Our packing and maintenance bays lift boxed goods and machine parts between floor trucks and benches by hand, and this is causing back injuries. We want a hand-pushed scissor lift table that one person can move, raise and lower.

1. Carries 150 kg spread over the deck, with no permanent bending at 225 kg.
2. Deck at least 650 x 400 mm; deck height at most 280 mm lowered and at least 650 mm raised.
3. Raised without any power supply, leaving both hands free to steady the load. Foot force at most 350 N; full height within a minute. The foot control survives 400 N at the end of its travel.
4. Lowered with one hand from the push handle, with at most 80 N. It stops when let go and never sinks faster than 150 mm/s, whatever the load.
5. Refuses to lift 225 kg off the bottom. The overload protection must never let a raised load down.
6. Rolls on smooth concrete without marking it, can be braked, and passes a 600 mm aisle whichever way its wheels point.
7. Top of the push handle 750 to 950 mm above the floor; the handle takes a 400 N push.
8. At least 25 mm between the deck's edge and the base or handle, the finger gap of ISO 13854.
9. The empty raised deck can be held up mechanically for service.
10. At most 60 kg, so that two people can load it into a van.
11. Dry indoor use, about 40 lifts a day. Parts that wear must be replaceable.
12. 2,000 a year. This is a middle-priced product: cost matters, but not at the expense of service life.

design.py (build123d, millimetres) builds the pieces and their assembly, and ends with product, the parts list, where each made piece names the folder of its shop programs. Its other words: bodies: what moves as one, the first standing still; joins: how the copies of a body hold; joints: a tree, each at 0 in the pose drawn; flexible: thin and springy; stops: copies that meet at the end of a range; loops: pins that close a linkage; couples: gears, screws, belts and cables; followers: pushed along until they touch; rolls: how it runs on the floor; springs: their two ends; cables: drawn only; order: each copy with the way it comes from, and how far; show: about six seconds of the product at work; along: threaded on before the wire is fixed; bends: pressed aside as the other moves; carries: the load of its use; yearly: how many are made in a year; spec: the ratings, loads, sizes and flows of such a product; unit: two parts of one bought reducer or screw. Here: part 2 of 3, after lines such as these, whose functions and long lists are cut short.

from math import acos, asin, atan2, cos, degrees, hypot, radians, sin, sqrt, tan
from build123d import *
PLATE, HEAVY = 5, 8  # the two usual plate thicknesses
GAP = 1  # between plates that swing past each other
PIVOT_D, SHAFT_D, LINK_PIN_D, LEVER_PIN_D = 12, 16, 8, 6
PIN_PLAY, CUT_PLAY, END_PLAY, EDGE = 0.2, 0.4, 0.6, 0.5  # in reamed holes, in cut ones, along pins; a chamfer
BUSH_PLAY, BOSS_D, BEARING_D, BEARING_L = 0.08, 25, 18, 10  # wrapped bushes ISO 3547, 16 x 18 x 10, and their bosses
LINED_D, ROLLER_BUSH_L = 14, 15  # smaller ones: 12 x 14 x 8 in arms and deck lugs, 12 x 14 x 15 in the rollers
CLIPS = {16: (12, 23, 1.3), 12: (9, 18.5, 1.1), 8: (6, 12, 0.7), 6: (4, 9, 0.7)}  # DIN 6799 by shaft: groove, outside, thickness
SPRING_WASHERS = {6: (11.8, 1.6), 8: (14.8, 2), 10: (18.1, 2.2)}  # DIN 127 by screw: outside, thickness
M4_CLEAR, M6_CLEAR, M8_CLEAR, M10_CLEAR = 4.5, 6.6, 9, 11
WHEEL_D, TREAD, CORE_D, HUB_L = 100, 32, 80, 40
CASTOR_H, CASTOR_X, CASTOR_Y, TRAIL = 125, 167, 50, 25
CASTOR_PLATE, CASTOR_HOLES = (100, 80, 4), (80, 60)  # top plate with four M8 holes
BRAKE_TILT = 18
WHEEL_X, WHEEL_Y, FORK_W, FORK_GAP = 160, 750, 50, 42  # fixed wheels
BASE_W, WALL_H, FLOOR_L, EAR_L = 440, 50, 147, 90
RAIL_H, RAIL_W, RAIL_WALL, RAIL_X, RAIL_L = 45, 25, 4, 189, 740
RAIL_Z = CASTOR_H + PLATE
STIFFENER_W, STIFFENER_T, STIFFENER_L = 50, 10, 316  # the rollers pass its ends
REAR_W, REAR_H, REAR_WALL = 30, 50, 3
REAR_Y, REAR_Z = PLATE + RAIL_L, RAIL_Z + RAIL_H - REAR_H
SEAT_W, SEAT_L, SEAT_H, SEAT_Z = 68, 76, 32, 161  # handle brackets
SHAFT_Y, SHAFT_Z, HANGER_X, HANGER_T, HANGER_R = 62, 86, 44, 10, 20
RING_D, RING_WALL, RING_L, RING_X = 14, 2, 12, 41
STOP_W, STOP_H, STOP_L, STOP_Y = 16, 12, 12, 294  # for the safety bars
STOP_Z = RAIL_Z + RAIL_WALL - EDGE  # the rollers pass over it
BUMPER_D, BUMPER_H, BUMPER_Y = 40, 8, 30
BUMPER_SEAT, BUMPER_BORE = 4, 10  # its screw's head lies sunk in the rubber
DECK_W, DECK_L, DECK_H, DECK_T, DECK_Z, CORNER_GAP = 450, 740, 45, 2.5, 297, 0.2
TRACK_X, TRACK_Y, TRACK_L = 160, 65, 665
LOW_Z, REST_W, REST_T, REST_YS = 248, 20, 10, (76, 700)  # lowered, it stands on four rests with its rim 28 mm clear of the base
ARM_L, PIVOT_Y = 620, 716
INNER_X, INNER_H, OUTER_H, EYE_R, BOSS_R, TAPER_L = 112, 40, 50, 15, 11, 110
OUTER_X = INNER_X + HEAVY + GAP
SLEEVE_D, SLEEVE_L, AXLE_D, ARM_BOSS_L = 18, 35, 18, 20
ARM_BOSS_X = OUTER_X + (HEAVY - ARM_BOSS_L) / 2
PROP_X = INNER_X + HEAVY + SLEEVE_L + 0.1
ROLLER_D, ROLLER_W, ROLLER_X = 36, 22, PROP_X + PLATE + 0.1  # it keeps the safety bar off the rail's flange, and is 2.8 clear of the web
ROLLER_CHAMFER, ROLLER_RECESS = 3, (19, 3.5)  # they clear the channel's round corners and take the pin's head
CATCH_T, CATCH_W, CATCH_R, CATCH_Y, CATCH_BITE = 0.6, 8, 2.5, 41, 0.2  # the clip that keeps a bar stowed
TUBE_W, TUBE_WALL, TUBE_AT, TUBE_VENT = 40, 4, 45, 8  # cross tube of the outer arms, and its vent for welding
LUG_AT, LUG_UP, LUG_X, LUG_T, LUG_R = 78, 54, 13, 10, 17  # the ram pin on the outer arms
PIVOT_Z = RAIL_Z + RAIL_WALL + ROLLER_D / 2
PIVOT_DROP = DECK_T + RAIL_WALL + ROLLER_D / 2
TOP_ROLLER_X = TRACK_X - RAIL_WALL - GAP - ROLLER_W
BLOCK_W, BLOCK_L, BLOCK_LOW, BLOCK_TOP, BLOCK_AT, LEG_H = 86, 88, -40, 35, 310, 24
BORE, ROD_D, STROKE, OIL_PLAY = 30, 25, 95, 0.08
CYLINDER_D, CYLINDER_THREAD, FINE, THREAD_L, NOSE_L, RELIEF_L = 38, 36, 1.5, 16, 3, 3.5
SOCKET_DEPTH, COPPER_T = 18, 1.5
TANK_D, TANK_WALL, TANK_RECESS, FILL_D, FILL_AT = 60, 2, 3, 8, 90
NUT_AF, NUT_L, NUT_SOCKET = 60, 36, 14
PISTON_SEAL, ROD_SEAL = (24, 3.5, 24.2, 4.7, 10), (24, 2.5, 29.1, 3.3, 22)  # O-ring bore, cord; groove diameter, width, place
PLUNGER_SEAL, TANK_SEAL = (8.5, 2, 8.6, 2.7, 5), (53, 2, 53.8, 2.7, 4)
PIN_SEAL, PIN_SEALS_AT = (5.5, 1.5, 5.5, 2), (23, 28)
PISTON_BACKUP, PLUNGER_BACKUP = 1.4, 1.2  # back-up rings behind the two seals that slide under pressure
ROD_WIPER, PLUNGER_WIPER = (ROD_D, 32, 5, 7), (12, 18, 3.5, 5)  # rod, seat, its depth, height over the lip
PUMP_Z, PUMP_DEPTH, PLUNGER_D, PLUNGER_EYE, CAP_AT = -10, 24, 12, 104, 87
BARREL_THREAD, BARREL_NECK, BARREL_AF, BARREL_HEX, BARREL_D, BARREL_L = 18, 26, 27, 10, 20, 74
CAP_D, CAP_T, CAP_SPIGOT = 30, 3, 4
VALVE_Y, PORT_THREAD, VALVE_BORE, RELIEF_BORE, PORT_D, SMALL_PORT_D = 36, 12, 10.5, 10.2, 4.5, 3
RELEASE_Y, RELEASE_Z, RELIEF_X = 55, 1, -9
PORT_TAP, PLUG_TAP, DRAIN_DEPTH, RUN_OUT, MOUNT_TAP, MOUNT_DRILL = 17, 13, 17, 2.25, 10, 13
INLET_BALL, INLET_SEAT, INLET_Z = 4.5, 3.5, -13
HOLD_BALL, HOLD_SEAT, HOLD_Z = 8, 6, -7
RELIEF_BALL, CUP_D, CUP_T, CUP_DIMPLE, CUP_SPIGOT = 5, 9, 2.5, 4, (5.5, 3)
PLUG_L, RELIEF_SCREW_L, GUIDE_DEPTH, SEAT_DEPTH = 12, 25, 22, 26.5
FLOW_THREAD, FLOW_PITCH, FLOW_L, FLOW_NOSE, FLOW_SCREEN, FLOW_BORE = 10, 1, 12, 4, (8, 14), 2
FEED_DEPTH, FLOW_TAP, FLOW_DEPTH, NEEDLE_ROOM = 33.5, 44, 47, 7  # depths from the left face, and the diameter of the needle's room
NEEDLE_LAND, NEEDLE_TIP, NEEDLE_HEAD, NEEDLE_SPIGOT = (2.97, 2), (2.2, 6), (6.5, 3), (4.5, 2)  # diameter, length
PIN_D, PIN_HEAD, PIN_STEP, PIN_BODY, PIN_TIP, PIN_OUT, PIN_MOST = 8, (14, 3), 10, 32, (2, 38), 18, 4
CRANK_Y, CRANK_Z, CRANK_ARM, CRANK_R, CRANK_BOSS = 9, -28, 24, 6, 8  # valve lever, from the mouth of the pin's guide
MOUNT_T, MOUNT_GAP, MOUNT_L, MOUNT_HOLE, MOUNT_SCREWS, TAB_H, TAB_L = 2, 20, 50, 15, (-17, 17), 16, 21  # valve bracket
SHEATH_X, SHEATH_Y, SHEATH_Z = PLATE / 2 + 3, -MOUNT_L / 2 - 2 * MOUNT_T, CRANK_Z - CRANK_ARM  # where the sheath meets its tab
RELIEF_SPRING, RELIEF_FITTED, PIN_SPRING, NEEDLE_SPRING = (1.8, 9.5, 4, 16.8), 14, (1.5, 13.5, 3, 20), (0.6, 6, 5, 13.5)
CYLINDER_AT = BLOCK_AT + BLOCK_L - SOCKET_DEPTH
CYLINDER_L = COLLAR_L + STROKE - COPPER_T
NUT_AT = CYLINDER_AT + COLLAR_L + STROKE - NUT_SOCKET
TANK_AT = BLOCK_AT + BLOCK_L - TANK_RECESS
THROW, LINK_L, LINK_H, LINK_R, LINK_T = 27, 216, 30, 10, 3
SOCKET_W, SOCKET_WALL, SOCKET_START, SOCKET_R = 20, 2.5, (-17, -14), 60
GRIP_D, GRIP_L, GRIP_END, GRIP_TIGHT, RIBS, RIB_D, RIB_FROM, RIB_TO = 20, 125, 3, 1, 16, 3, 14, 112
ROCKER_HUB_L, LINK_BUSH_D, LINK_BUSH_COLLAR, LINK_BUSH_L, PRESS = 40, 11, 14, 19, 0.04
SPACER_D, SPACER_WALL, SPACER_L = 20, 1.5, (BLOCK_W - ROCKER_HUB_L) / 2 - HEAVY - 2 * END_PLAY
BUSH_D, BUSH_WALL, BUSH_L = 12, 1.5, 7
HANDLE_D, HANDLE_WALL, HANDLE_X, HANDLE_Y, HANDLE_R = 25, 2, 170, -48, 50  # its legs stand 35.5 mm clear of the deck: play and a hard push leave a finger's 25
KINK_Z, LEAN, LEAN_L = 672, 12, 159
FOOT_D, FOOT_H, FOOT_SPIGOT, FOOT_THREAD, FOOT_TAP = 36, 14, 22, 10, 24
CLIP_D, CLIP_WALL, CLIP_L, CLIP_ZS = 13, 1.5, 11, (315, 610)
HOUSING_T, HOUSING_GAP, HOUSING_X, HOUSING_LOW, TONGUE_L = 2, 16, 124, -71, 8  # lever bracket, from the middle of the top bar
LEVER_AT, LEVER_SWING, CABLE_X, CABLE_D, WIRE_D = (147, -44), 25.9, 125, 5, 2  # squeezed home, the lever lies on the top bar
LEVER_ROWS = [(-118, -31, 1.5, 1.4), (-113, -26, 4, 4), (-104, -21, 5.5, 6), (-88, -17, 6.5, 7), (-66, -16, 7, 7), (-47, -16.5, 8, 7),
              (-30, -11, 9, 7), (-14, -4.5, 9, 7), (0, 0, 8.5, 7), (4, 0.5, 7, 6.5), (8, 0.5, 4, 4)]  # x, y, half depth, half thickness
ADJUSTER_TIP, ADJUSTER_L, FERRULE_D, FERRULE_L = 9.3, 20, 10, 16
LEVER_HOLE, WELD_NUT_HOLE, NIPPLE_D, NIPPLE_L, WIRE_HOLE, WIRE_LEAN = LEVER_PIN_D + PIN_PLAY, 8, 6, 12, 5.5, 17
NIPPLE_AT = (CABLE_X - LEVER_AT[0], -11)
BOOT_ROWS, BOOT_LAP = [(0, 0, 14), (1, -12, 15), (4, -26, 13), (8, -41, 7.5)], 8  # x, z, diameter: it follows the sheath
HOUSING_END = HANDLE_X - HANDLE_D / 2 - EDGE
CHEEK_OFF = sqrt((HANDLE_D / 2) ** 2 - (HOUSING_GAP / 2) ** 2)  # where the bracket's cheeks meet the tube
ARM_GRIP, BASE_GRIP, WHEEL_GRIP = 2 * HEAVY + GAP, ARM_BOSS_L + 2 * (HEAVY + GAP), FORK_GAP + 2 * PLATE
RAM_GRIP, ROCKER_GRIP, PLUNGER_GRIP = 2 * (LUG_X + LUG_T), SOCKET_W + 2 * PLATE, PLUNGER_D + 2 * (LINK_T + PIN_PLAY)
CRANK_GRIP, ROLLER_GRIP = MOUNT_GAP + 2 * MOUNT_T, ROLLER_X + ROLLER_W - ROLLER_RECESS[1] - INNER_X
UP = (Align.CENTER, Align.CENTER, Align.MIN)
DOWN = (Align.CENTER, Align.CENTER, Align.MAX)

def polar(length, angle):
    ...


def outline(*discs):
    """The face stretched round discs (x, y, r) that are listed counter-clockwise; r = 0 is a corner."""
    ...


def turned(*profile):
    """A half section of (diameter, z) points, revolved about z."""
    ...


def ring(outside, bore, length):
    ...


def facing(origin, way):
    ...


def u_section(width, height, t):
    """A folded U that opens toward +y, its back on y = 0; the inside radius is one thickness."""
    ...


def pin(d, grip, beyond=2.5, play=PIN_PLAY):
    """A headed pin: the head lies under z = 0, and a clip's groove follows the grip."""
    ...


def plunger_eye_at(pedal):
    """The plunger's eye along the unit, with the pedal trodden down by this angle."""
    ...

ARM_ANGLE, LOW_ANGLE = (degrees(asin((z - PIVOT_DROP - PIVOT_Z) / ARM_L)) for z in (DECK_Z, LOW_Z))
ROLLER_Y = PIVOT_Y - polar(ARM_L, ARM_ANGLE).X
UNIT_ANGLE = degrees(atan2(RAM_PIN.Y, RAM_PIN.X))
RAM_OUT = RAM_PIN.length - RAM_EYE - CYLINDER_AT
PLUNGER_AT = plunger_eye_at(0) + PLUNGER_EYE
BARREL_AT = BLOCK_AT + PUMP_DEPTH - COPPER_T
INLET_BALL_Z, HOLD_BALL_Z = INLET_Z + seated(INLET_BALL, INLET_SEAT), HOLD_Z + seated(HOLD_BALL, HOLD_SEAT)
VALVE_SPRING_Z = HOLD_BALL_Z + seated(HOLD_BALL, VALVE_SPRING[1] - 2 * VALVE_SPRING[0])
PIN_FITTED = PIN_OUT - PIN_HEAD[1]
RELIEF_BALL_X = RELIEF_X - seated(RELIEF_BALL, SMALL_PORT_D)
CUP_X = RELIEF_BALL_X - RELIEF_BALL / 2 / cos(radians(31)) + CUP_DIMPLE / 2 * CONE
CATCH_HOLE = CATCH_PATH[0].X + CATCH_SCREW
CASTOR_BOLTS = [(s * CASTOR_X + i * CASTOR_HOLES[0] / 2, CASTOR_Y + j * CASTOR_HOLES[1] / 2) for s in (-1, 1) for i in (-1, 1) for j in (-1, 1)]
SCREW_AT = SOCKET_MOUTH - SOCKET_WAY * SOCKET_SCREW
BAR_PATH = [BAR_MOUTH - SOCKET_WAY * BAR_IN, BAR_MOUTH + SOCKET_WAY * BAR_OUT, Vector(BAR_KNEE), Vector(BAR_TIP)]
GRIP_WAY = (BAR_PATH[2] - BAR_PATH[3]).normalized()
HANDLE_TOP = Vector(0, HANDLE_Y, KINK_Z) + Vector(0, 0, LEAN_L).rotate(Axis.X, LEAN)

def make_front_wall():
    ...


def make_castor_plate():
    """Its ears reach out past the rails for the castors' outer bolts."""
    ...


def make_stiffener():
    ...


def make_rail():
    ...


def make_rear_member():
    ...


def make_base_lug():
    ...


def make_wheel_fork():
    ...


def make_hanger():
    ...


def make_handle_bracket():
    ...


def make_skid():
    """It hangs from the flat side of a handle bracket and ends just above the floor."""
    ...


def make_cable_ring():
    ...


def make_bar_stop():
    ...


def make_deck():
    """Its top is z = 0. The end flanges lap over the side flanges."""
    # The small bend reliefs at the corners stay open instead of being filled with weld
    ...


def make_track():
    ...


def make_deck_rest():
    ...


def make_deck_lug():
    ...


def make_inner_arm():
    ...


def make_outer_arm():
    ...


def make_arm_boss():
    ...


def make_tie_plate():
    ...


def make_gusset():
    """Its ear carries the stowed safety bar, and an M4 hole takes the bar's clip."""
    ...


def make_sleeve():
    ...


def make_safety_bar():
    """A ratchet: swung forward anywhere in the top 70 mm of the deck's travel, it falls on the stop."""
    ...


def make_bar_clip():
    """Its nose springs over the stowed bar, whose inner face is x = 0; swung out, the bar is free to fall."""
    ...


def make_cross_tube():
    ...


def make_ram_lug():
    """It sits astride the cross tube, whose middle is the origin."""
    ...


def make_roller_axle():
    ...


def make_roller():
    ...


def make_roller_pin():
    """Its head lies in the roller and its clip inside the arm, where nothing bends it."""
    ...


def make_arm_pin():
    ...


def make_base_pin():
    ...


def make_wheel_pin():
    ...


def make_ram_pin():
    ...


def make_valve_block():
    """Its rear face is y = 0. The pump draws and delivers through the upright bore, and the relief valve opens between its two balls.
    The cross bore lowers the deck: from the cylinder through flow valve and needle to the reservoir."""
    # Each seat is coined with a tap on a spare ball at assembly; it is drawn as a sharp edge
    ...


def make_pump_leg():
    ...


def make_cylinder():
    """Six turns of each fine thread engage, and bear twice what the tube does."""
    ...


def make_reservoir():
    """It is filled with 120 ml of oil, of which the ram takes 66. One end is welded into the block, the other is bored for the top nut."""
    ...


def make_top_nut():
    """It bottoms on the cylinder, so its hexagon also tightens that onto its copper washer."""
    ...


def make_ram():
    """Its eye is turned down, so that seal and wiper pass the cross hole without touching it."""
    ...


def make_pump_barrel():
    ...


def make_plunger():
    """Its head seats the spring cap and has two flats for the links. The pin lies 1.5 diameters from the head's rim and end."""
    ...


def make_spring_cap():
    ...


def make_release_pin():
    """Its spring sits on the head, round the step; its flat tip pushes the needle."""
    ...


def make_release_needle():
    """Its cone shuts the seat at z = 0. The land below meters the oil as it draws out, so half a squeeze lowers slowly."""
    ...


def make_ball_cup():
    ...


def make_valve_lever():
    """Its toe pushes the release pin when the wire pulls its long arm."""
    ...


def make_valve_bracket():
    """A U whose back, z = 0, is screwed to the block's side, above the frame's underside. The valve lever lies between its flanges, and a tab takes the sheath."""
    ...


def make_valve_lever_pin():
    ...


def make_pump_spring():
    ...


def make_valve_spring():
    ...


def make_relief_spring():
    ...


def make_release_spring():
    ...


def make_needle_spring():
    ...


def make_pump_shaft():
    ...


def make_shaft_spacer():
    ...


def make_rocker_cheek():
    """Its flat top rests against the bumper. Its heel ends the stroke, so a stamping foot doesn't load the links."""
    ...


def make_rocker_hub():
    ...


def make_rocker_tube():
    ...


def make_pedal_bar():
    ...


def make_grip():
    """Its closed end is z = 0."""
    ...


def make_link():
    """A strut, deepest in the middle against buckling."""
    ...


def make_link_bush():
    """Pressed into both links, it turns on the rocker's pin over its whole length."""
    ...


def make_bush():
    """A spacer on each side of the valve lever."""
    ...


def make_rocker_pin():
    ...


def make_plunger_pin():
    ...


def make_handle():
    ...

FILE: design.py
def make_handle_foot():
    d, top = HANDLE_D - 2 * HANDLE_WALL - CUT_PLAY, FOOT_H + FOOT_SPIGOT
    with BuildPart() as p:
        add(turned((0, 0), (FOOT_D, 0), (FOOT_D, FOOT_H - 3), (FOOT_D - 6, FOOT_H), (d, FOOT_H), (d, top - 1), (d - 2, top), (0, top)))
        with Locations(Rot(180, 0, 0)):  # M10 from below; its hole goes through, and vents the tube for welding
            Cylinder(FOOT_THREAD / 2, FOOT_TAP, align=DOWN, mode=Mode.SUBTRACT)
            Hole((FOOT_THREAD - 1.5) / 2)
    return p.part


def make_cable_clip():
    return ring(CLIP_D, CLIP_D - 2 * CLIP_WALL, CLIP_L)

def housing_cheek():
    """A cheek of the lever bracket above its bend; it follows the inside of the handle's corner."""
    with BuildSketch() as s:
        r, low = HANDLE_R - CHEEK_OFF, HOUSING_LOW + 2 * HOUSING_T
        with Locations((HANDLE_X - HANDLE_R, -HANDLE_R)):
            Circle(r)
            Rectangle(r, HANDLE_R, align=(Align.MIN, Align.MAX))
        with Locations((HOUSING_X, low)):
            Rectangle(HANDLE_R, -low, align=Align.MIN, mode=Mode.INTERSECT)
        with Locations(LEVER_AT):
            Circle(LEVER_PIN_D / 2, mode=Mode.SUBTRACT)
    return s.sketch


def make_lever_bracket():
    t = HOUSING_T
    with BuildPart() as p:
        with BuildSketch(Plane((HOUSING_X, HOUSING_LOW, 0), x_dir=(0, 0, -1), z_dir=(1, 0, 0))):
            add(u_section(HOUSING_GAP + 2 * t, 3 * t, t))
        extrude(amount=HOUSING_END - HOUSING_X)
        with BuildSketch(Plane.XY.offset(HOUSING_GAP / 2), Plane.XY.offset(-HOUSING_GAP / 2 - t)):
            add(housing_cheek())
        extrude(amount=t)
        with Locations((HOUSING_X, HOUSING_LOW, 0)):
            Box(TONGUE_L, t, HOUSING_GAP - 2 * t, align=(Align.MAX, Align.MIN, Align.CENTER))
        with Locations(facing((CABLE_X, HOUSING_LOW, 0), (0, 1, 0))):
            Hole(WELD_NUT_HOLE / 2, 2 * t)
    return p.part


def lever_body():
    """The lever as cast: oval sections that lean in from the parting plane z = 0."""
    with BuildPart() as p:
        for x, y, a, t in LEVER_ROWS:
            with BuildSketch(Plane.YZ.offset(x)):
                with BuildLine():
                    for s in (1, -1):
                        Bezier((y + s * a, 0), (y + s * 0.9 * a, s * t * 4 / 3), (y - s * 0.9 * a, s * t * 4 / 3), (y - s * a, 0))
                make_face()
        loft()
    return p.part


def make_release_lever():
    with BuildPart() as p:
        add(lever_body())
        Hole(LEVER_HOLE / 2)
        with Locations(NIPPLE_AT):  # for the barrel nipple, and for its wire through the whole swing
            Hole(NIPPLE_D / 2)
        with Locations(facing(NIPPLE_AT, polar(1, WIRE_LEAN - 90))):
            Cylinder(WIRE_HOLE / 2, 15, align=UP, mode=Mode.SUBTRACT)
    return p.part


# ---- Bought parts

def hexagon(across_flats, height):
    with BuildPart() as p:
        with BuildSketch():
            RegularPolygon(across_flats / 2, 6, major_radius=False)
        extrude(amount=height)
        add(turned((0, 0), (across_flats, 0), (1.16 * across_flats, 0.8), (1.16 * across_flats, height - 0.8), (across_flats, height), (0, height)), mode=Mode.INTERSECT)
    return p.part


def bolt(d, length, across_flats, head):
    with BuildPart() as p:
        add(hexagon(across_flats, head))
        Cylinder(d / 2, length, align=DOWN)
    return p.part


def nut(d, across_flats, height):
    with BuildPart() as p:
        add(hexagon(across_flats, height))
        Hole(d / 2)
    return p.part


def socket_screw(d, length, head, high, key):
    with BuildPart() as p:
        Cylinder(d / 2, length, align=DOWN)
        if high:
            Cylinder(head / 2, high, align=UP)
        with BuildSketch(Plane.XY.offset(high)):
            RegularPolygon(key / 2, 6, major_radius=False)
        extrude(amount=-d / 2, mode=Mode.SUBTRACT)
    return p.part


def e_clip(shaft):  # drawn without its three lugs
    root, outside, t = CLIPS[shaft]
    with BuildPart() as p:
        add(ring(outside, root, t))
        Box(outside, 0.85 * root, t, align=(Align.MIN, Align.CENTER, Align.MIN), mode=Mode.SUBTRACT)
    return p.part


def spring_washer(d):
    """A split washer, pressed flat."""
    outside, t = SPRING_WASHERS[d]
    with BuildPart() as p:
        add(ring(outside, d + 0.2, t))
        Box(outside, EDGE, t, align=(Align.MIN, Align.CENTER, Align.MIN), mode=Mode.SUBTRACT)
    return p.part


def o_ring(bore, cord, *_):
    return Torus((bore + cord) / 2, cord / 2)


def make_cap_nut():
    with BuildPart() as p:
        add(hexagon(18, 9.6))
        Cylinder(8.55, 15.45, align=UP)
        with Locations((0, 0, 15.45)):
            Sphere(8.55, arc_size1=0, align=UP)
        Cylinder(PORT_THREAD / 2, 14.4, align=UP, mode=Mode.SUBTRACT)
    return p.part


def make_flow_valve():
    """A screw-in insert whose nose is z = 0; oil enters through the screen at its other end."""
    # Its spool, spring and mesh are drawn as a plain bore
    nose, (screen, long) = FLOW_THREAD - FLOW_PITCH - CUT_PLAY, FLOW_SCREEN
    with BuildPart() as p:
        add(turned((FLOW_BORE, 0), (nose, 0), (nose, FLOW_NOSE), (FLOW_THREAD, FLOW_NOSE), (FLOW_THREAD, FLOW_L), (screen, FLOW_L),
                   (screen, FLOW_L + long), (FLOW_BORE, FLOW_L + long)))
        with BuildSketch(Plane.XY.offset(FLOW_L + long)):
            RegularPolygon(2, 6, major_radius=False)
        extrude(amount=-4, mode=Mode.SUBTRACT)
    return p.part


def wiper(rod, seat, deep, high):
    """A lip in a thin steel case; its back is z = 0."""
    return turned((rod + 1, 0), (seat, 0), (seat, deep), (rod + 3, deep), (rod + 1, high), (rod - 0.4, high), (rod + 1, deep))

def backup_ring(seal, bore, t):
    """A scarf-cut ring that lies behind its O-ring, in the same groove."""
    _, _, root, width, at = seal
    with BuildPart() as p:
        add(ring(bore, root, t))
        with Locations(Pos(bore / 2, 0, t / 2) * Rot(60, 0, 0)):
            Box(bore, 0.1, 4 * t, mode=Mode.SUBTRACT)
    return Pos(0, 0, at + width / 2) * p.part


def make_clip_screw(length=6):
    with BuildPart() as p:
        add(turned((0, -length), (4, -length), (4, 0), (7.6, 0), (7.6, 0.4), (6, 1.5), (3.2, 2.2), (0, 2.2)))
        with BuildSketch(Plane.XY.offset(2.2)):
            RegularPolygon(1.25, 6, major_radius=False)
        extrude(amount=-1.5, mode=Mode.SUBTRACT)
    return p.part


def make_bumper():
    """A rubber foot; the steel washer moulded in under its screw's head isn't drawn apart."""
    return turned((M4_CLEAR, 0), (BUMPER_D, 0), (0.84 * BUMPER_D, -BUMPER_H), (BUMPER_BORE, -BUMPER_H), (BUMPER_BORE, -BUMPER_SEAT), (M4_CLEAR, -BUMPER_SEAT))


def make_fill_plug():
    return turned((0, -5), (FILL_D - 1, -5), (FILL_D + 1.5, -2.8), (FILL_D + 0.3, -2.5), (FILL_D + 0.3, 0), (13, 0), (13, 2.5), (0, 2.5))


def make_adjuster():
    """The hollow M6 screw at each end of the sheath; z = 0 is its tip."""
    end = -ADJUSTER_L - FERRULE_L
    return turned((2.5, 0), (6, 0), (6, -ADJUSTER_L), (FERRULE_D, -ADJUSTER_L), (FERRULE_D, end), (CABLE_D, end), (CABLE_D, -ADJUSTER_L - 2), (2.5, -ADJUSTER_L - 2))


def make_weld_nut():
    with BuildPart() as p:
        add(hexagon(11, 5))
        Cylinder(WELD_NUT_HOLE / 2 - 0.05, 0.75, align=DOWN)
        Hole(3)
    return p.part


def make_barrel_nipple():
    # The screw in its end, which pinches the wire, is left out
    with BuildPart() as p:
        Cylinder((NIPPLE_D - PIN_PLAY) / 2, NIPPLE_L)
        with Locations(Plane.XZ):
            Hole(WIRE_D / 2 + 0.2)
    return p.part

def make_wire_swivel():
    """A stud for the valve lever; the screw in its head pinches the wire."""
    with BuildPart() as p:
        add(pin(LEVER_PIN_D, PLATE))
        add(turned((0, 0), (9, 0), (9, -8), (4, -8), (4, -9), (7, -9), (7, -12), (0, -12)))
        with Locations(facing((0, 0, PLATE / 2 - SHEATH_X), (1, 0, 0))):
            Hole(WIRE_D / 2 + 0.2)
    return p.part


def make_boot():
    with BuildPart() as p:
        for mode in (Mode.ADD, Mode.SUBTRACT):
            for x, z, d in BOOT_ROWS:
                with BuildSketch(Plane((x, 0, z))):
                    Circle((d if mode == Mode.ADD else CABLE_D) / 2)
            loft(mode=mode)
        Cylinder(FERRULE_D / 2 - 0.3, BOOT_LAP, align=DOWN, mode=Mode.SUBTRACT)
    return p.part


def make_tyre():
    with BuildPart() as p:
        Cylinder(WHEEL_D / 2, TREAD)
        fillet(p.edges().filter_by(GeomType.CIRCLE), 3)
        Hole(CORE_D / 2 + 4)
    return p.part


def make_wheel_core():
    half = [(CORE_D + 8, TREAD / 2), (CORE_D - 4, TREAD / 2), (CORE_D - 10, 7), (36, 7), (32, HUB_L / 2), (PIVOT_D, HUB_L / 2)]
    return turned(*[(d, -z) for d, z in half[::-1]], *half)


def make_castor_top():
    w, l, t = CASTOR_PLATE
    with BuildPart() as p:
        with BuildSketch(Plane.XY.offset(CASTOR_H - t)):
            RectangleRounded(w, l, 8)
            with GridLocations(*CASTOR_HOLES, 2, 2):
                Circle(M8_CLEAR / 2, mode=Mode.SUBTRACT)
        extrude(amount=t)
        add(turned((0, CASTOR_H - t), (76, CASTOR_H - t), (74, 117), (68, 115), (0, 115)))
    return p.part


def make_castor_fork():
    """Race, legs, toe guard, axle and brake cam; the swivel axis is z."""
    axle = (-TRAIL, WHEEL_D / 2)
    with BuildPart() as p:
        add(turned((0, 115), (68, 115), (74, 113), (74, 109), (66, 106), (0, 106)))
        with Locations(facing((0, -36, 109), (0, -2, -1))):  # grease nipple
            Cylinder(3, 6, align=UP)
        with BuildSketch(Plane.YZ.offset(27), Plane.YZ.offset(-30.5)):
            add(outline((*axle, 15), (22, 92, 0), (22, 110, 0), (-24, 110, 0), (-34, 90, 0)))
        extrude(amount=3.5)
        with BuildSketch(Plane((0, -TRAIL - 64, 17))):  # toe guard
            add(u_section(54, 74, 2))
        extrude(amount=27)
        with Locations(facing((0, *axle), (1, 0, 0))):
            add(turned((0, -36), (18, -36), (18, -30), (20, -30), (20, -20.5), (PIVOT_D - PIN_PLAY, -20.5), (PIVOT_D - PIN_PLAY, 20.5), (20, 20.5),
                       (20, 30), (36, 30), (36, 34), (10, 34), (10, 49), (0, 49)))
            with Locations((0, 0, 37.5)):
                add(hexagon(16, 9))
    return p.part


def make_castor_brake():
    """A rocking pedal with a tread at each end; its axis is x."""
    with BuildPart() as p:
        with BuildSketch(Plane.XY.offset(-9)):
            with BuildLine():
                Polyline((44, -56), (44, -34), (35.5, -16), (35.5, 16), (44, 34), (44, 56))
            trace(line_width=3)
        extrude(amount=18)
        with BuildSketch(Plane.XY.offset(6)):
            with Locations((55, -44), (55, 44)):
                RectangleRounded(23, 24, 4)
        extrude(amount=3)
        with Locations(Plane.YZ):
            Hole(5.1)
    return p.part


# ---- Places

def across(x, y=0, z=0, way=1):
    """A piece's z along +x (or -x), its x along y."""
    return Plane((x, y, z), x_dir=(0, 1, 0), z_dir=(way, 0, 0)).location


def both(x, thickness, y=0, z=0):
    """The left and the right place of a plate whose inner face is x from the middle."""
    return [across(-x - thickness, y, z), across(x, y, z)]


def along(y, x=0, z=0, way=1):
    """A piece's z along +y (or -y), its x along x."""
    return Pos(x, y, z) * Rot(-90 * way, 0, 0)


SIDES = (-1, 1)
INNER = Pos(0, ROLLER_Y, PIVOT_Z) * Rot(ARM_ANGLE, 0, 0)
OUTER = Pos(0, PIVOT_Y, PIVOT_Z) * Rot(-ARM_ANGLE, 0, 0)
ROCKER = Pos(0, SHAFT_Y, SHAFT_Z)
UNIT = ROCKER * Rot(UNIT_ANGLE, 0, 0)
BLOCK = UNIT * Pos(0, BLOCK_AT, 0)
VALVE = BLOCK * Pos(0, VALVE_Y, 0)
RELEASE = BLOCK * Pos(BLOCK_W / 2, RELEASE_Y, RELEASE_Z) * Rot(0, -90, 0)  # its z runs into the block's right face
TOP_BAR = Pos(HANDLE_TOP) * Rot(90 + LEAN, 0, 0)
CENTRE, TOP_PIVOT_Z = (INNER * Pos(0, ARM_L / 2, 0)).position, DECK_Z - PIVOT_DROP
LINK_FROM, LINK_TO = Vector(0, SHAFT_Y, SHAFT_Z - THROW), (UNIT * Pos(0, plunger_eye_at(0), PUMP_Z)).position
LINK = Pos(LINK_FROM) * Rot(degrees(asin((LINK_TO - LINK_FROM).Z / LINK_L)), 0, 0)
CASTORS = [Pos(s * CASTOR_X, CASTOR_Y, 0) for s in SIDES]
AXLES = [(s * CASTOR_X, CASTOR_Y - TRAIL, WHEEL_D / 2) for s in SIDES] + [(s * WHEEL_X, WHEEL_Y, WHEEL_D / 2) for s in SIDES]
PLUNGER = UNIT * along(PLUNGER_AT, 0, PUMP_Z, -1)
RAM = UNIT * along(CYLINDER_AT + RAM_OUT)
RELIEF = VALVE * across(0, 0, PUMP_Z, -1)
PLUGS = [VALVE * Pos(0, 0, BLOCK_TOP), VALVE * Pos(0, 0, BLOCK_LOW) * Rot(180, 0, 0), RELEASE * Pos(0, 0, BLOCK_W)]
CATCHES = [INNER * Pos(s * PROP_X, CATCH_Y, PLATE / 2) * Rot(0, 0, 90 - 90 * s) for s in SIDES]
BEARINGS = [*[OUTER * p for x in (ARM_BOSS_X, ARM_BOSS_X + BEARING_L) for p in both(x, BEARING_L)], *[OUTER * p for p in both(LUG_X, BEARING_L, -LUG_AT, LUG_UP)],
            *[ROCKER * p for p in both(ROCKER_HUB_L / 2 - BEARING_L, BEARING_L)]]
ARM_BUSHES = [*[OUTER * p for p in both(OUTER_X, HEAVY, -ARM_L / 2)], *[INNER * p for y in (ARM_L / 2, ARM_L) for p in both(INNER_X, HEAVY, y)],
              *both(INNER_X - GAP - HEAVY, HEAVY, PIVOT_Y, TOP_PIVOT_Z)]
ROLLERS = [across(s * x, ROLLER_Y, z, s) for x, z in ((ROLLER_X, PIVOT_Z), (TOP_ROLLER_X, TOP_PIVOT_Z)) for s in SIDES]
SHEATHS = [TOP_BAR * along(HOUSING_LOW + ADJUSTER_TIP, CABLE_X), RELEASE * along(SHEATH_Y + ADJUSTER_TIP, SHEATH_X, SHEATH_Z)]
BOOT = SHEATHS[0] * Pos(0, 0, BOOT_LAP - ADJUSTER_L - FERRULE_L)
CLIP_X = HANDLE_X - HANDLE_D / 2 - CLIP_D / 2
ARM_PINS = [across(s * (OUTER_X + HEAVY), CENTRE.Y, CENTRE.Z, -s) for s in SIDES] + [across(s * (INNER_X - GAP - HEAVY), PIVOT_Y, TOP_PIVOT_Z, s) for s in SIDES]
BASE_PINS = [across(s * (ARM_BOSS_X - GAP - HEAVY), PIVOT_Y, PIVOT_Z, s) for s in SIDES]
ROLLER_PINS = [across(s * (INNER_X + ROLLER_GRIP), ROLLER_Y, PIVOT_Z, -s) for s in SIDES]
WHEEL_PINS = [across(s * (WHEEL_X + WHEEL_GRIP / 2), WHEEL_Y, WHEEL_D / 2, -s) for s in SIDES]
RAM_PIN_AT = OUTER * across(-RAM_GRIP / 2, -LUG_AT, LUG_UP)
ROCKER_PIN, PLUNGER_PIN = Pos(LINK_FROM) * across(-ROCKER_GRIP / 2), Pos(LINK_TO) * across(-PLUNGER_GRIP / 2)
CRANK, CRANK_PIN = RELEASE * across(0, CRANK_Y, CRANK_Z), RELEASE * across(CRANK_GRIP / 2, CRANK_Y, CRANK_Z, -1)
SWIVEL = RELEASE * across(PLATE / 2, CRANK_Y, SHEATH_Z, -1)
# Under a screw's head or a nut, z = 0 is the face that is clamped and +z is away from it
CASTOR_NUTS = [Pos(x, y, CASTOR_H - CASTOR_PLATE[2]) * Rot(180, 0, 0) for x, y in CASTOR_BOLTS]
HANDLE_BOLTS = [Pos(s * HANDLE_X, HANDLE_Y, SEAT_Z - PLATE) * Rot(180, 0, 0) for s in SIDES]
BRACKET_SCREWS = [RELEASE * Pos(0, y, -MOUNT_T) * Rot(180, 0, 0) for y in MOUNT_SCREWS]
PEDAL_SCREW = ROCKER * Pos(SCREW_AT) * across(SOCKET_W / 2)


def clip_on(pin_place, grip, turn=-90):
    """The place of a pin's clip; turn points its opening, which leads as it is pushed on."""
    return pin_place * Pos(0, 0, grip + END_PLAY) * Rot(0, 0, turn)


if __name__ == "__main__":
    clip12, clip16, clip8 = e_clip(PIVOT_D), e_clip(SHAFT_D), e_clip(LINK_PIN_D)
    roller, tyre, core, washer8, thin_nut = make_roller(), make_tyre(), make_wheel_core(), ring(16, 8.4, 1.6), nut(6, 10, 3)
    assembly = Compound(children=[
        Pos(0, 0, CASTOR_H) * make_castor_plate(),  # Castor plate-1
        along(0, 0, CASTOR_H + WALL_H / 2) * make_front_wall(),  # Front wall-1
        *[Plane((s * RAIL_X, PLATE, RAIL_Z + RAIL_H / 2), x_dir=(0, 0, -s), z_dir=(0, 1, 0)) * make_rail() for s in SIDES],  # Rail
        Pos(0, PLATE + FLOOR_L - STIFFENER_W / 2, RAIL_Z + STIFFENER_T / 2) * Rot(0, 90, 0) * make_stiffener(),  # Stiffener-1
        across(0, REAR_Y + REAR_W / 2, REAR_Z + REAR_H / 2) * make_rear_member(),  # Rear member-1
        *[p * make_base_lug() for x in (ARM_BOSS_X - GAP - HEAVY, ARM_BOSS_X + ARM_BOSS_L + GAP) for p in both(x, HEAVY, PIVOT_Y, PIVOT_Z)],  # Base lug
        *[p * make_wheel_fork() for x in (-FORK_GAP / 2 - PLATE, FORK_GAP / 2) for p in both(WHEEL_X + x, PLATE, WHEEL_Y, WHEEL_D / 2)],  # Wheel fork
        *[p * make_hanger() for p in both(HANGER_X, HANGER_T, SHAFT_Y, SHAFT_Z)],  # Hanger
        *[Pos(s * HANDLE_X, 0, SEAT_Z) * make_handle_bracket() for s in SIDES],  # Handle bracket
        *[p * make_skid() for p in both(HANDLE_X - SEAT_W / 2 - HEAVY, HEAVY)],  # Skid
        along(PLATE - RING_L - GAP, RING_X, CASTOR_H - RING_D / 2) * make_cable_ring(),  # Cable ring-1
        *[along(STOP_Y, s * (RAIL_X - RAIL_W - STOP_W / 2), STOP_Z - STOP_H / 2) * make_bar_stop() for s in SIDES],  # Bar stop
        Pos(0, BUMPER_Y, CASTOR_H) * make_bumper(),  # Bumper-1
        Pos(0, BUMPER_Y, CASTOR_H - BUMPER_SEAT) * Rot(180, 0, 0) * make_clip_screw(10),  # Bumper screw-1

        *[p * make_castor_top() for p in CASTORS],  # Castor top
        *[p * make_castor_fork() for p in CASTORS],  # Castor fork
        *[Pos(a) * Rot(BRAKE_TILT, 0, 0) * make_castor_brake() for a in AXLES[:2]],  # Castor brake
        *[across(*a) * core for a in AXLES[:2]],  # Castor wheel
        *[across(*a) * tyre for a in AXLES[:2]],  # Castor tyre
        *[Pos(x, y, RAIL_Z) * bolt(8, 22, 13, 5.3) for x, y in CASTOR_BOLTS],  # Castor bolt
        *[p * washer8 for p in [*CASTOR_NUTS, PEDAL_SCREW]],  # Washer M8
        *[p * Pos(0, 0, 1.6) * spring_washer(8) for p in [*CASTOR_NUTS, PEDAL_SCREW]],  # Spring washer M8
        *[p * Pos(0, 0, 3.6) * nut(8, 13, 6.8) for p in CASTOR_NUTS],  # Castor nut
        *[across(*a) * core for a in AXLES[2:]],  # Fixed wheel
        *[across(*a) * tyre for a in AXLES[2:]],  # Fixed tyre
        *[p * make_wheel_pin() for p in WHEEL_PINS],  # Wheel pin

        *[OUTER * p * make_outer_arm() for p in both(OUTER_X, HEAVY, -ARM_L)],  # Outer arm
        *[OUTER * p * make_arm_boss() for p in both(ARM_BOSS_X, ARM_BOSS_L)],  # Arm boss
        *[p * ring(BEARING_D, SHAFT_D, BEARING_L) for p in BEARINGS],  # Bearing bush
        *[p * ring(LINED_D, PIVOT_D, HEAVY) for p in ARM_BUSHES],  # Arm bush
        OUTER * across(0, -TUBE_AT) * make_cross_tube(),  # Cross tube-1
        *[OUTER * p * make_ram_lug() for p in both(LUG_X, LUG_T, -TUBE_AT)],  # Ram lug
        OUTER * across(0, -ARM_L) * make_roller_axle(),  # Roller axle-1
        *[INNER * p * make_inner_arm() for p in both(INNER_X, HEAVY)],  # Inner arm
        INNER * Pos(0, 0, -PLATE / 2) * make_tie_plate(),  # Tie plate-1
        *[INNER * p * make_sleeve() for p in both(INNER_X + HEAVY, SLEEVE_L)],  # Sleeve
        *[INNER * Rot(0, 90 - 90 * s, 0) * Pos(INNER_X + HEAVY, 0, -PLATE / 2) * make_gusset() for s in SIDES],  # Gusset
        *[INNER * p * make_safety_bar() for p in both(PROP_X, PLATE)],  # Safety bar
        *[p * make_bar_clip() for p in CATCHES],  # Bar clip
        *[p * Pos(CATCH_HOLE, 0, CATCH_T) * make_clip_screw() for p in CATCHES],  # Clip screw
        *[p * roller for p in ROLLERS],  # Roller
        *[p * Pos(0, 0, ROLLER_W - ROLLER_RECESS[1] - ROLLER_BUSH_L) * ring(LINED_D, PIVOT_D, ROLLER_BUSH_L) for p in ROLLERS],  # Roller bush
        *[p * make_roller_pin() for p in ROLLER_PINS],  # Roller pin
        *[p * make_arm_pin() for p in ARM_PINS],  # Arm pin
        *[p * make_base_pin() for p in BASE_PINS],  # Base pin
        *[clip_on(p, grip, 0) * clip12 for pins, grip in ((ARM_PINS, ARM_GRIP), (ROLLER_PINS, ROLLER_GRIP), (WHEEL_PINS, WHEEL_GRIP)) for p in pins],  # Clip 9

        Pos(0, DECK_L / 2, DECK_Z) * make_deck(),  # Deck-1
        *[Plane((s * TRACK_X, TRACK_Y, DECK_Z - DECK_T - RAIL_H / 2), x_dir=(0, 0, -s), z_dir=(0, 1, 0)) * make_track() for s in SIDES],  # Track
        *[p * make_deck_lug() for p in both(INNER_X - GAP - HEAVY, HEAVY, PIVOT_Y, TOP_PIVOT_Z)],  # Deck lug
        *[Pos(s * (TRACK_X + REST_W / 2), y, DECK_Z - DECK_T) * make_deck_rest() for y in REST_YS for s in SIDES],  # Deck rest

        BLOCK * make_valve_block(),  # Valve block-1
        *[UNIT * p * make_pump_leg() for p in both(BLOCK_W / 2 - HEAVY, HEAVY)],  # Pump leg
        UNIT * along(CYLINDER_AT) * ring(34, BORE + 0.2, COPPER_T),  # Cylinder washer-1
        UNIT * along(CYLINDER_AT + COPPER_T) * make_cylinder(),  # Cylinder-1
        UNIT * along(NUT_AT + TANK_SEAL[4]) * o_ring(*TANK_SEAL),  # Tank seal-1
        UNIT * along(TANK_AT) * make_reservoir(),  # Reservoir-1
        UNIT * Pos(0, TANK_AT + FILL_AT, TANK_D / 2) * make_fill_plug(),  # Fill plug-1
        UNIT * along(NUT_AT) * make_top_nut(),  # Top nut-1
        UNIT * along(NUT_AT + ROD_SEAL[4]) * o_ring(*ROD_SEAL),  # Rod seal-1
        UNIT * along(NUT_AT + NUT_L - ROD_WIPER[2]) * wiper(*ROD_WIPER),  # Rod wiper-1
        RAM * make_ram(),  # Ram-1
        RAM * Pos(0, 0, PISTON_SEAL[4]) * o_ring(*PISTON_SEAL),  # Piston seal-1
        RAM * backup_ring(PISTON_SEAL, BORE, PISTON_BACKUP),  # Piston back-up ring-1
        RAM_PIN_AT * make_ram_pin(),  # Ram pin-1
        UNIT * along(BARREL_AT, 0, PUMP_Z) * ring(16, PLUNGER_D + 0.2, COPPER_T),  # Barrel washer-1
        UNIT * along(BARREL_AT, 0, PUMP_Z, -1) * make_pump_barrel(),  # Pump barrel-1

        UNIT * along(BARREL_AT - BARREL_L + PLUNGER_WIPER[2], 0, PUMP_Z, -1) * wiper(*PLUNGER_WIPER),  # Plunger wiper-1
        PLUNGER * make_plunger(),  # Plunger-1
        PLUNGER * Pos(0, 0, PLUNGER_SEAL[4]) * o_ring(*PLUNGER_SEAL),  # Plunger seal-1
        PLUNGER * backup_ring(PLUNGER_SEAL, PLUNGER_D, PLUNGER_BACKUP),  # Plunger back-up ring-1
        UNIT * along(PLUNGER_AT - CAP_AT, 0, PUMP_Z) * make_spring_cap(),  # Spring cap-1
        UNIT * along(PLUNGER_AT - CAP_AT + CAP_T, 0, PUMP_Z) * make_pump_spring(),  # Pump spring-1
        VALVE * Pos(0, 0, INLET_BALL_Z) * Sphere(INLET_BALL / 2),  # Inlet ball-1
        VALVE * Pos(0, 0, HOLD_BALL_Z) * Sphere(HOLD_BALL / 2),  # Holding ball-1
        VALVE * Pos(0, 0, VALVE_SPRING_Z) * make_valve_spring(),  # Valve spring-1
        *[p * ring(17, 12.2, COPPER_T) for p in [*PLUGS, RELIEF * Pos(0, 0, BLOCK_W / 2)]],  # Port washer
        *[p * Pos(0, 0, COPPER_T) * socket_screw(PORT_THREAD, PLUG_L, 17, 3, 6) for p in PLUGS],  # Valve plug
        RELIEF * Pos(0, 0, -RELIEF_BALL_X) * Sphere(RELIEF_BALL / 2),  # Relief ball-1
        RELIEF * Pos(0, 0, -CUP_X) * make_ball_cup(),  # Ball cup-1
        RELIEF * Pos(0, 0, CUP_T - CUP_X) * make_relief_spring(),  # Relief spring-1
        RELIEF * Pos(0, 0, CUP_T - CUP_X + RELIEF_FITTED + RELIEF_SCREW_L) * socket_screw(PORT_THREAD, RELIEF_SCREW_L, 0, 0, 6),  # Relief screw-1
        RELIEF * Pos(0, 0, BLOCK_W / 2 + COPPER_T) * make_cap_nut(),  # Cap nut-1
        RELEASE * Pos(0, 0, SEAT_DEPTH) * make_release_needle(),  # Release needle-1
        RELEASE * Pos(0, 0, SEAT_DEPTH + NEEDLE_HEAD[1]) * make_needle_spring(),  # Needle spring-1
        RELEASE * Pos(0, 0, BLOCK_W - FLOW_DEPTH) * make_flow_valve(),  # Flow valve-1
        RELEASE * Pos(0, 0, -PIN_OUT) * make_release_pin(),  # Release pin-1
        *[RELEASE * Pos(0, 0, at - PIN_OUT) * o_ring(*PIN_SEAL) for at in PIN_SEALS_AT],  # Pin seal
        RELEASE * Pos(0, 0, -PIN_FITTED) * make_release_spring(),  # Release spring-1
        RELEASE * make_valve_bracket(),  # Valve bracket-1
        *[p * spring_washer(6) for p in BRACKET_SCREWS],  # Spring washer M6
        *[p * Pos(0, 0, 1.6) * socket_screw(6, 12, 10, 6, 5) for p in BRACKET_SCREWS],  # Bracket screw
        CRANK * Pos(0, 0, -PLATE / 2) * make_valve_lever(),  # Valve lever-1
        CRANK_PIN * make_valve_lever_pin(),  # Valve lever pin-1
        SWIVEL * make_wire_swivel(),  # Wire swivel-1
        clip_on(SWIVEL, PLATE, 180) * e_clip(LEVER_PIN_D),  # Clip 4-1

        ROCKER * across(0) * make_pump_shaft(),  # Pump shaft-1
        clip_on(RAM_PIN_AT, RAM_GRIP) * clip16,  # Clip 12-1
        *[clip_on(ROCKER * across(0, way=s), HANGER_X + HANGER_T, 90 * s) * clip16 for s in SIDES],  # Clip 12
        *[clip_on(p, BASE_GRIP, 0) * clip16 for p in BASE_PINS],  # Clip 12
        *[ROCKER * p * make_shaft_spacer() for p in both(ROCKER_HUB_L / 2 + END_PLAY, SPACER_L)],  # Shaft spacer
        *[ROCKER * p * make_rocker_cheek() for p in both(SOCKET_W / 2, PLATE)],  # Rocker cheek
        ROCKER * across(-ROCKER_HUB_L / 2) * make_rocker_hub(),  # Rocker hub-1
        ROCKER * make_rocker_tube(),  # Rocker tube-1
        ROCKER * make_pedal_bar(),  # Pedal bar-1
        ROCKER * facing(BAR_PATH[3] - GRIP_WAY * GRIP_END, GRIP_WAY) * make_grip(),  # Grip-1
        PEDAL_SCREW * Pos(0, 0, 3.6) * socket_screw(8, 16, 13, 8, 6),  # Pedal screw-1
        *[LINK * p * make_link() for p in both(PLUNGER_GRIP / 2 - LINK_T, LINK_T)],  # Link
        LINK * across(0) * make_link_bush(),  # Link bush-1
        *[CRANK * Pos(0, 0, s * (MOUNT_GAP + PLATE) / 4 - BUSH_L / 2) * make_bush() for s in SIDES],  # Bush
        ROCKER_PIN * make_rocker_pin(),  # Rocker pin-1
        PLUNGER_PIN * make_plunger_pin(),  # Plunger pin-1
        *[clip_on(*seat) * clip8 for seat in ((ROCKER_PIN, ROCKER_GRIP, 90), (PLUNGER_PIN, PLUNGER_GRIP, 90), (CRANK_PIN, CRANK_GRIP, -90))],  # Clip 6

        make_handle(),  # Handle-1
        *[Pos(s * HANDLE_X, HANDLE_Y, SEAT_Z) * make_handle_foot() for s in SIDES],  # Handle foot
        *[p * ring(30, 10.5, 2.5) for p in HANDLE_BOLTS],  # Washer M10
        *[p * Pos(0, 0, 2.5) * spring_washer(10) for p in HANDLE_BOLTS],  # Spring washer M10
        *[p * Pos(0, 0, 4.7) * bolt(10, 25, 16, 6.4) for p in HANDLE_BOLTS],  # Handle bolt
        *[Pos(CLIP_X, HANDLE_Y, z - CLIP_L / 2) * make_cable_clip() for z in CLIP_ZS],  # Cable clip
        TOP_BAR * make_lever_bracket(),  # Lever bracket-1
        TOP_BAR * along(HOUSING_LOW + HOUSING_T, CABLE_X) * make_weld_nut(),  # Weld nut-1
        TOP_BAR * Pos(LEVER_AT) * make_release_lever(),  # Release lever-1
        TOP_BAR * Pos(LEVER_AT) * Pos(NIPPLE_AT) * make_barrel_nipple(),  # Barrel nipple-1
        TOP_BAR * Pos(*LEVER_AT, -HOUSING_GAP / 2 - HOUSING_T) * ring(LEVER_PIN_D, 3.6, HOUSING_GAP + 2 * HOUSING_T),  # Spring pin-1
        *[p * make_adjuster() for p in SHEATHS],  # Adjuster
        *[p * Pos(0, 0, z - ADJUSTER_TIP) * thin_nut for p, z in ((SHEATHS[0], -3), (SHEATHS[1], -3), (SHEATHS[1], MOUNT_T))],  # Adjuster nut
        BOOT * make_boot(),  # Boot-1
    ])


def made(material, finish, *names):
    return {n: {"folder": n.lower().replace(" ", "_"), "material": material, "finish": finish, **({"threads": THREADS[n]} if n in THREADS else {})} for n in names}


def copies(name, first, last=None):
    """Name-1 to Name-first, or Name-first to Name-last."""
    return [f"{name}-{k}" for k in (range(first, last + 1) if last else range(1, first + 1))]


def put(names, way=None, travel=60, **more):
    step = {"put": [names] if isinstance(names, str) else names, **more}
    return {**step, "from": list(way), "travel": travel} if way else step


def pair(name, first=1, way=1, travel=60):
    """A left and a right copy, each from its own side (way = -1: from the middle)."""
    return [put(f"{name}-{first + k}", (s * way, 0, 0), travel) for k, s in enumerate(SIDES)]


def roller_steps(k, side, **move):
    """A roller gets its bush before it goes to its place."""
    return [{"group": f"roller {k}", "steps": [put(f"Roller-{k}"), put(f"Roller bush-{k}", (side, 0, 0), 30)]}, put(f"@roller {k}", **move)]


def at(place, x=0, y=0, z=0):
    return list((place * Pos(x, y, z)).position)


def aim(place, x=0, y=0, z=0):
    return list(Vector(at(place, x, y, z)) - place.position)


def hinge(name, on, moves, point, axis=(1, 0, 0), **more):
    return {"name": name, "type": "hinge", "on": on, "moves": moves, "at": list(point), "axis": list(axis), **more}


def slide(name, on, moves, point, axis, **more):
    return {**hinge(name, on, moves, point, axis, **more), "type": "slide"}


def thread(male, d, pitch, start, end):
    return {"male": male, "d": d, "pitch": pitch, "from": list(start), "to": list(end)}


S235, S355, FREE_CUTTING, C45, CRMO = "mild steel S235", "structural steel S355", "free-cutting steel 11SMnPb30", "steel C45", "alloy steel 42CrMo4"
YELLOW, BLACK, ZINC, RED = "#ffbe14 paint", "black paint", "zinc steel", "#a81c28 plastic"
CASTOR, WHEEL = "swivel castor 100 mm with side brake and toe guard, 150 kg", "polyurethane wheel 100 x 32, bore 12, 150 kg"
X, ABOVE, BELOW, FRONT, BACK = (1, 0, 0), (0, 0, 1), (0, 0, -1), (0, -1, 0), (0, 1, 0)
RAM_WAY, PUMP_WAY, VALVE_UP, VALVE_DOWN, LEFT = aim(UNIT, y=1), aim(UNIT, y=-1), aim(UNIT, z=1), aim(UNIT, z=-1), (-1, 0, 0)
RATED_NEWTONS, RATED_BAR, RELIEF_BAR = 1470, 195, 232
THREADS = {  # the threads of the hydraulic unit
    "Valve block": [thread(False, CYLINDER_THREAD, FINE, (0, BLOCK_L, 0), (0, BLOCK_L - SOCKET_DEPTH + RUN_OUT, 0)),
                    *[thread(False, PORT_THREAD, FINE, (0, VALVE_Y, z), (0, VALVE_Y, z - s * PLUG_TAP)) for z, s in zip((BLOCK_LOW, BLOCK_TOP), SIDES)],
                    thread(False, PORT_THREAD, 1.75, (-BLOCK_W / 2, VALVE_Y, PUMP_Z), (PORT_TAP - BLOCK_W / 2, VALVE_Y, PUMP_Z)),
                    *[thread(False, d, pitch, (a - BLOCK_W / 2, RELEASE_Y, RELEASE_Z), (b - BLOCK_W / 2, RELEASE_Y, RELEASE_Z))
                      for d, pitch, a, b in ((PORT_THREAD, FINE, 0, PLUG_TAP), (FLOW_THREAD, FLOW_PITCH, FEED_DEPTH, FLOW_TAP))],
                    *[thread(False, 6, 1, (BLOCK_W / 2, RELEASE_Y + y, RELEASE_Z), (BLOCK_W / 2 - MOUNT_TAP, RELEASE_Y + y, RELEASE_Z)) for y in MOUNT_SCREWS],
                    thread(False, BARREL_THREAD, FINE, (0, 0, PUMP_Z), (0, PUMP_DEPTH - RUN_OUT, PUMP_Z))],
    "Cylinder": [thread(True, CYLINDER_THREAD, FINE, (0, 0, a), (0, 0, a + THREAD_L)) for a in (0, CYLINDER_L - THREAD_L)],
    "Top nut": [thread(False, CYLINDER_THREAD, FINE, (0, 0, 0), (0, 0, NUT_SOCKET))],
    "Pump barrel": [thread(True, BARREL_THREAD, FINE, (0, 0, 0), (0, 0, BARREL_NECK))],
}
SHEATH = [["base", at(BOOT, BOOT_ROWS[-1][0], 0, BOOT_ROWS[-1][1]), aim(BOOT, 0.25, 0, -1)],
          *[["base", [CLIP_X, HANDLE_Y, z], BELOW] for z in CLIP_ZS[::-1]],
          ["base", [115, HANDLE_Y - 5, 185], [-0.5, 0, -0.85]],
          ["base", [RING_X, -RING_L / 2, CASTOR_H - RING_D / 2], [-0.3, 1, 0]],
          ["base", [26, SHAFT_Y, SHAFT_Z + 26], BACK],  # between the pump's legs, then out over the right one
          ["base", [26, PLATE + FLOOR_L, CASTOR_H - 7], [0.1, 1, 0.25]],
          ["base", [46, 215, 143], [0.5, 1, 0.15]],
          ["unit", at(SHEATHS[1], z=-ADJUSTER_L - FERRULE_L), RAM_WAY]]

product = {
    "name": "Mobile hydraulic scissor lift table, 150 kg",
    "yearly": 2000,
    "pieces": {
        **made(S355, YELLOW, "Castor plate", "Front wall", "Stiffener", "Rear member", "Base lug", "Wheel fork", "Hanger", "Deck lug", "Skid"),
        **made(S235, YELLOW, "Deck", "Rail", "Track", "Deck rest", "Handle bracket", "Cable ring", "Bar stop"),
        **made(S355, BLACK, "Outer arm", "Arm boss", "Cross tube", "Ram lug", "Roller axle", "Inner arm", "Tie plate", "Sleeve", "Gusset", "Safety bar",
               "Valve block", "Pump leg", "Reservoir", "Rocker cheek", "Rocker hub", "Rocker tube", "Link"),

        **made("phosphor bronze", "bronze", "Link bush"),
        **made(CRMO, BLACK, "Pedal bar"),
        **made(S355, "chrome", "Handle"),
        **made(S235, "chrome", "Handle foot", "Cable clip", "Lever bracket"),
        **made(S235, ZINC, "Shaft spacer", "Bush"),
        **made("case-hardening steel 16MnCr5", "blackened steel", "Valve lever"),
        **made(S235, BLACK, "Valve bracket"),
        **made(FREE_CUTTING, "blackened steel", "Roller", "Spring cap", "Ball cup"),
        **made(C45, ZINC, "Wheel pin", "Arm pin", "Base pin", "Rocker pin", "Plunger pin", "Valve lever pin"),
        **made(C45, "blackened steel", "Roller pin", "Top nut", "Pump barrel"),
        **made(CRMO, "blackened steel", "Release pin", "Release needle"),
        **made(CRMO, ZINC, "Pump shaft", "Ram pin"),
        **made(C45, "chrome", "Ram", "Plunger"),
        **made(S355, "blackened steel", "Cylinder"),
        **made("spring steel", "blackened steel", "Pump spring", "Valve spring", "Relief spring", "Release spring", "Needle spring"),
        "Bar clip": {"folder": "bar_clip", "material": "spring steel", "finish": "blackened steel", "flexible": True},
        **made("aluminium A356", "aluminium", "Release lever"),
        **made("rubber", "black rubber", "Grip"),
        **{n: {"bought": CASTOR, "finish": f, "material": m} for n, f, m in (
            ("Castor top", ZINC, "steel"), ("Castor fork", ZINC, "steel"), ("Castor brake", ZINC, "steel"), ("Castor wheel", "black plastic", "PP"), ("Castor tyre", RED, "TPU"))},
        "Fixed wheel": {"bought": WHEEL, "finish": "black plastic", "material": "PP"},
        "Fixed tyre": {"bought": WHEEL, "finish": RED, "material": "TPU"},
        **{n: {"bought": b, "finish": ZINC} for n, b in {
            "Castor bolt": "ISO4017 M8x22", "Castor nut": "ISO4032 M8", "Washer M8": "ISO7089 M8", "Pedal screw": "ISO4762 M8x16",
            "Handle bolt": "ISO4017 M10x25", "Bracket screw": "ISO4762 M6x12", "Adjuster nut": "ISO4035 M6",
            "Relief screw": "ISO4026 M12x25", "Cap nut": "DIN1587 M12"}.items()},
        **{n: {"bought": b} for n, b in {
            "Bumper screw": "ISO7380 M4x10", "Clip screw": "ISO7380 M4x6", "Clip 12": "DIN6799 12", "Clip 9": "DIN6799 9", "Clip 6": "DIN6799 6", "Clip 4": "DIN6799 4",
            "Inlet ball": "BALL 4.5", "Holding ball": "BALL 8", "Relief ball": "BALL 5"}.items()},
        **{f"Spring washer M{d}": {"bought": f"spring washer DIN 127 M{d}", "finish": ZINC, "material": "spring steel"} for d in SPRING_WASHERS},
        **{n: {"bought": b, "finish": ZINC, "material": "steel"} for n, b in {
            "Washer M10": "large washer ISO 7093 M10", "Barrel nipple": "solderless barrel nipple 6 x 12", "Wire swivel": "screw-clamp swivel for 2 mm wire, stud 6"}.items()},
        "Weld nut": {"bought": "weld nut DIN 929 M6", "finish": "chrome", "material": S235, "threads": [thread(False, 6, 1, (0, 0, 0), (0, 0, 5))]},
        # The O-rings are 90 Shore A, against extrusion
        **{n: {"bought": f"ORING {seal[0]}x{seal[1]}", "material": "rubber NBR"} for n, seal in (
            ("Piston seal", PISTON_SEAL), ("Rod seal", ROD_SEAL), ("Plunger seal", PLUNGER_SEAL), ("Pin seal", PIN_SEAL), ("Tank seal", TANK_SEAL))},

        **{f"{n} back-up ring": {"bought": f"split PTFE back-up ring {seal[2]} x {bore} x {t}", "finish": "white plastic", "material": "PTFE", "flexible": True}
           for n, seal, bore, t in (("Piston", PISTON_SEAL, BORE, PISTON_BACKUP), ("Plunger", PLUNGER_SEAL, PLUNGER_D, PLUNGER_BACKUP))},
        **{n: {"bought": "metal-cased wiper {} x {} x {}/{}".format(*sizes), "finish": "black rubber", "material": "rubber NBR"}
           for n, sizes in (("Rod wiper", ROD_WIPER), ("Plunger wiper", PLUNGER_WIPER))},
        "Bearing bush": {"bought": "PTFE-lined wrapped bush ISO 3547 16 x 18 x 10", "finish": "bronze", "material": "bronze"},
        "Arm bush": {"bought": "PTFE-lined wrapped bush ISO 3547 12 x 14 x 8", "finish": "bronze", "material": "bronze"},
        "Roller bush": {"bought": "PTFE-lined wrapped bush ISO 3547 12 x 14 x 15", "finish": "bronze", "material": "bronze"},
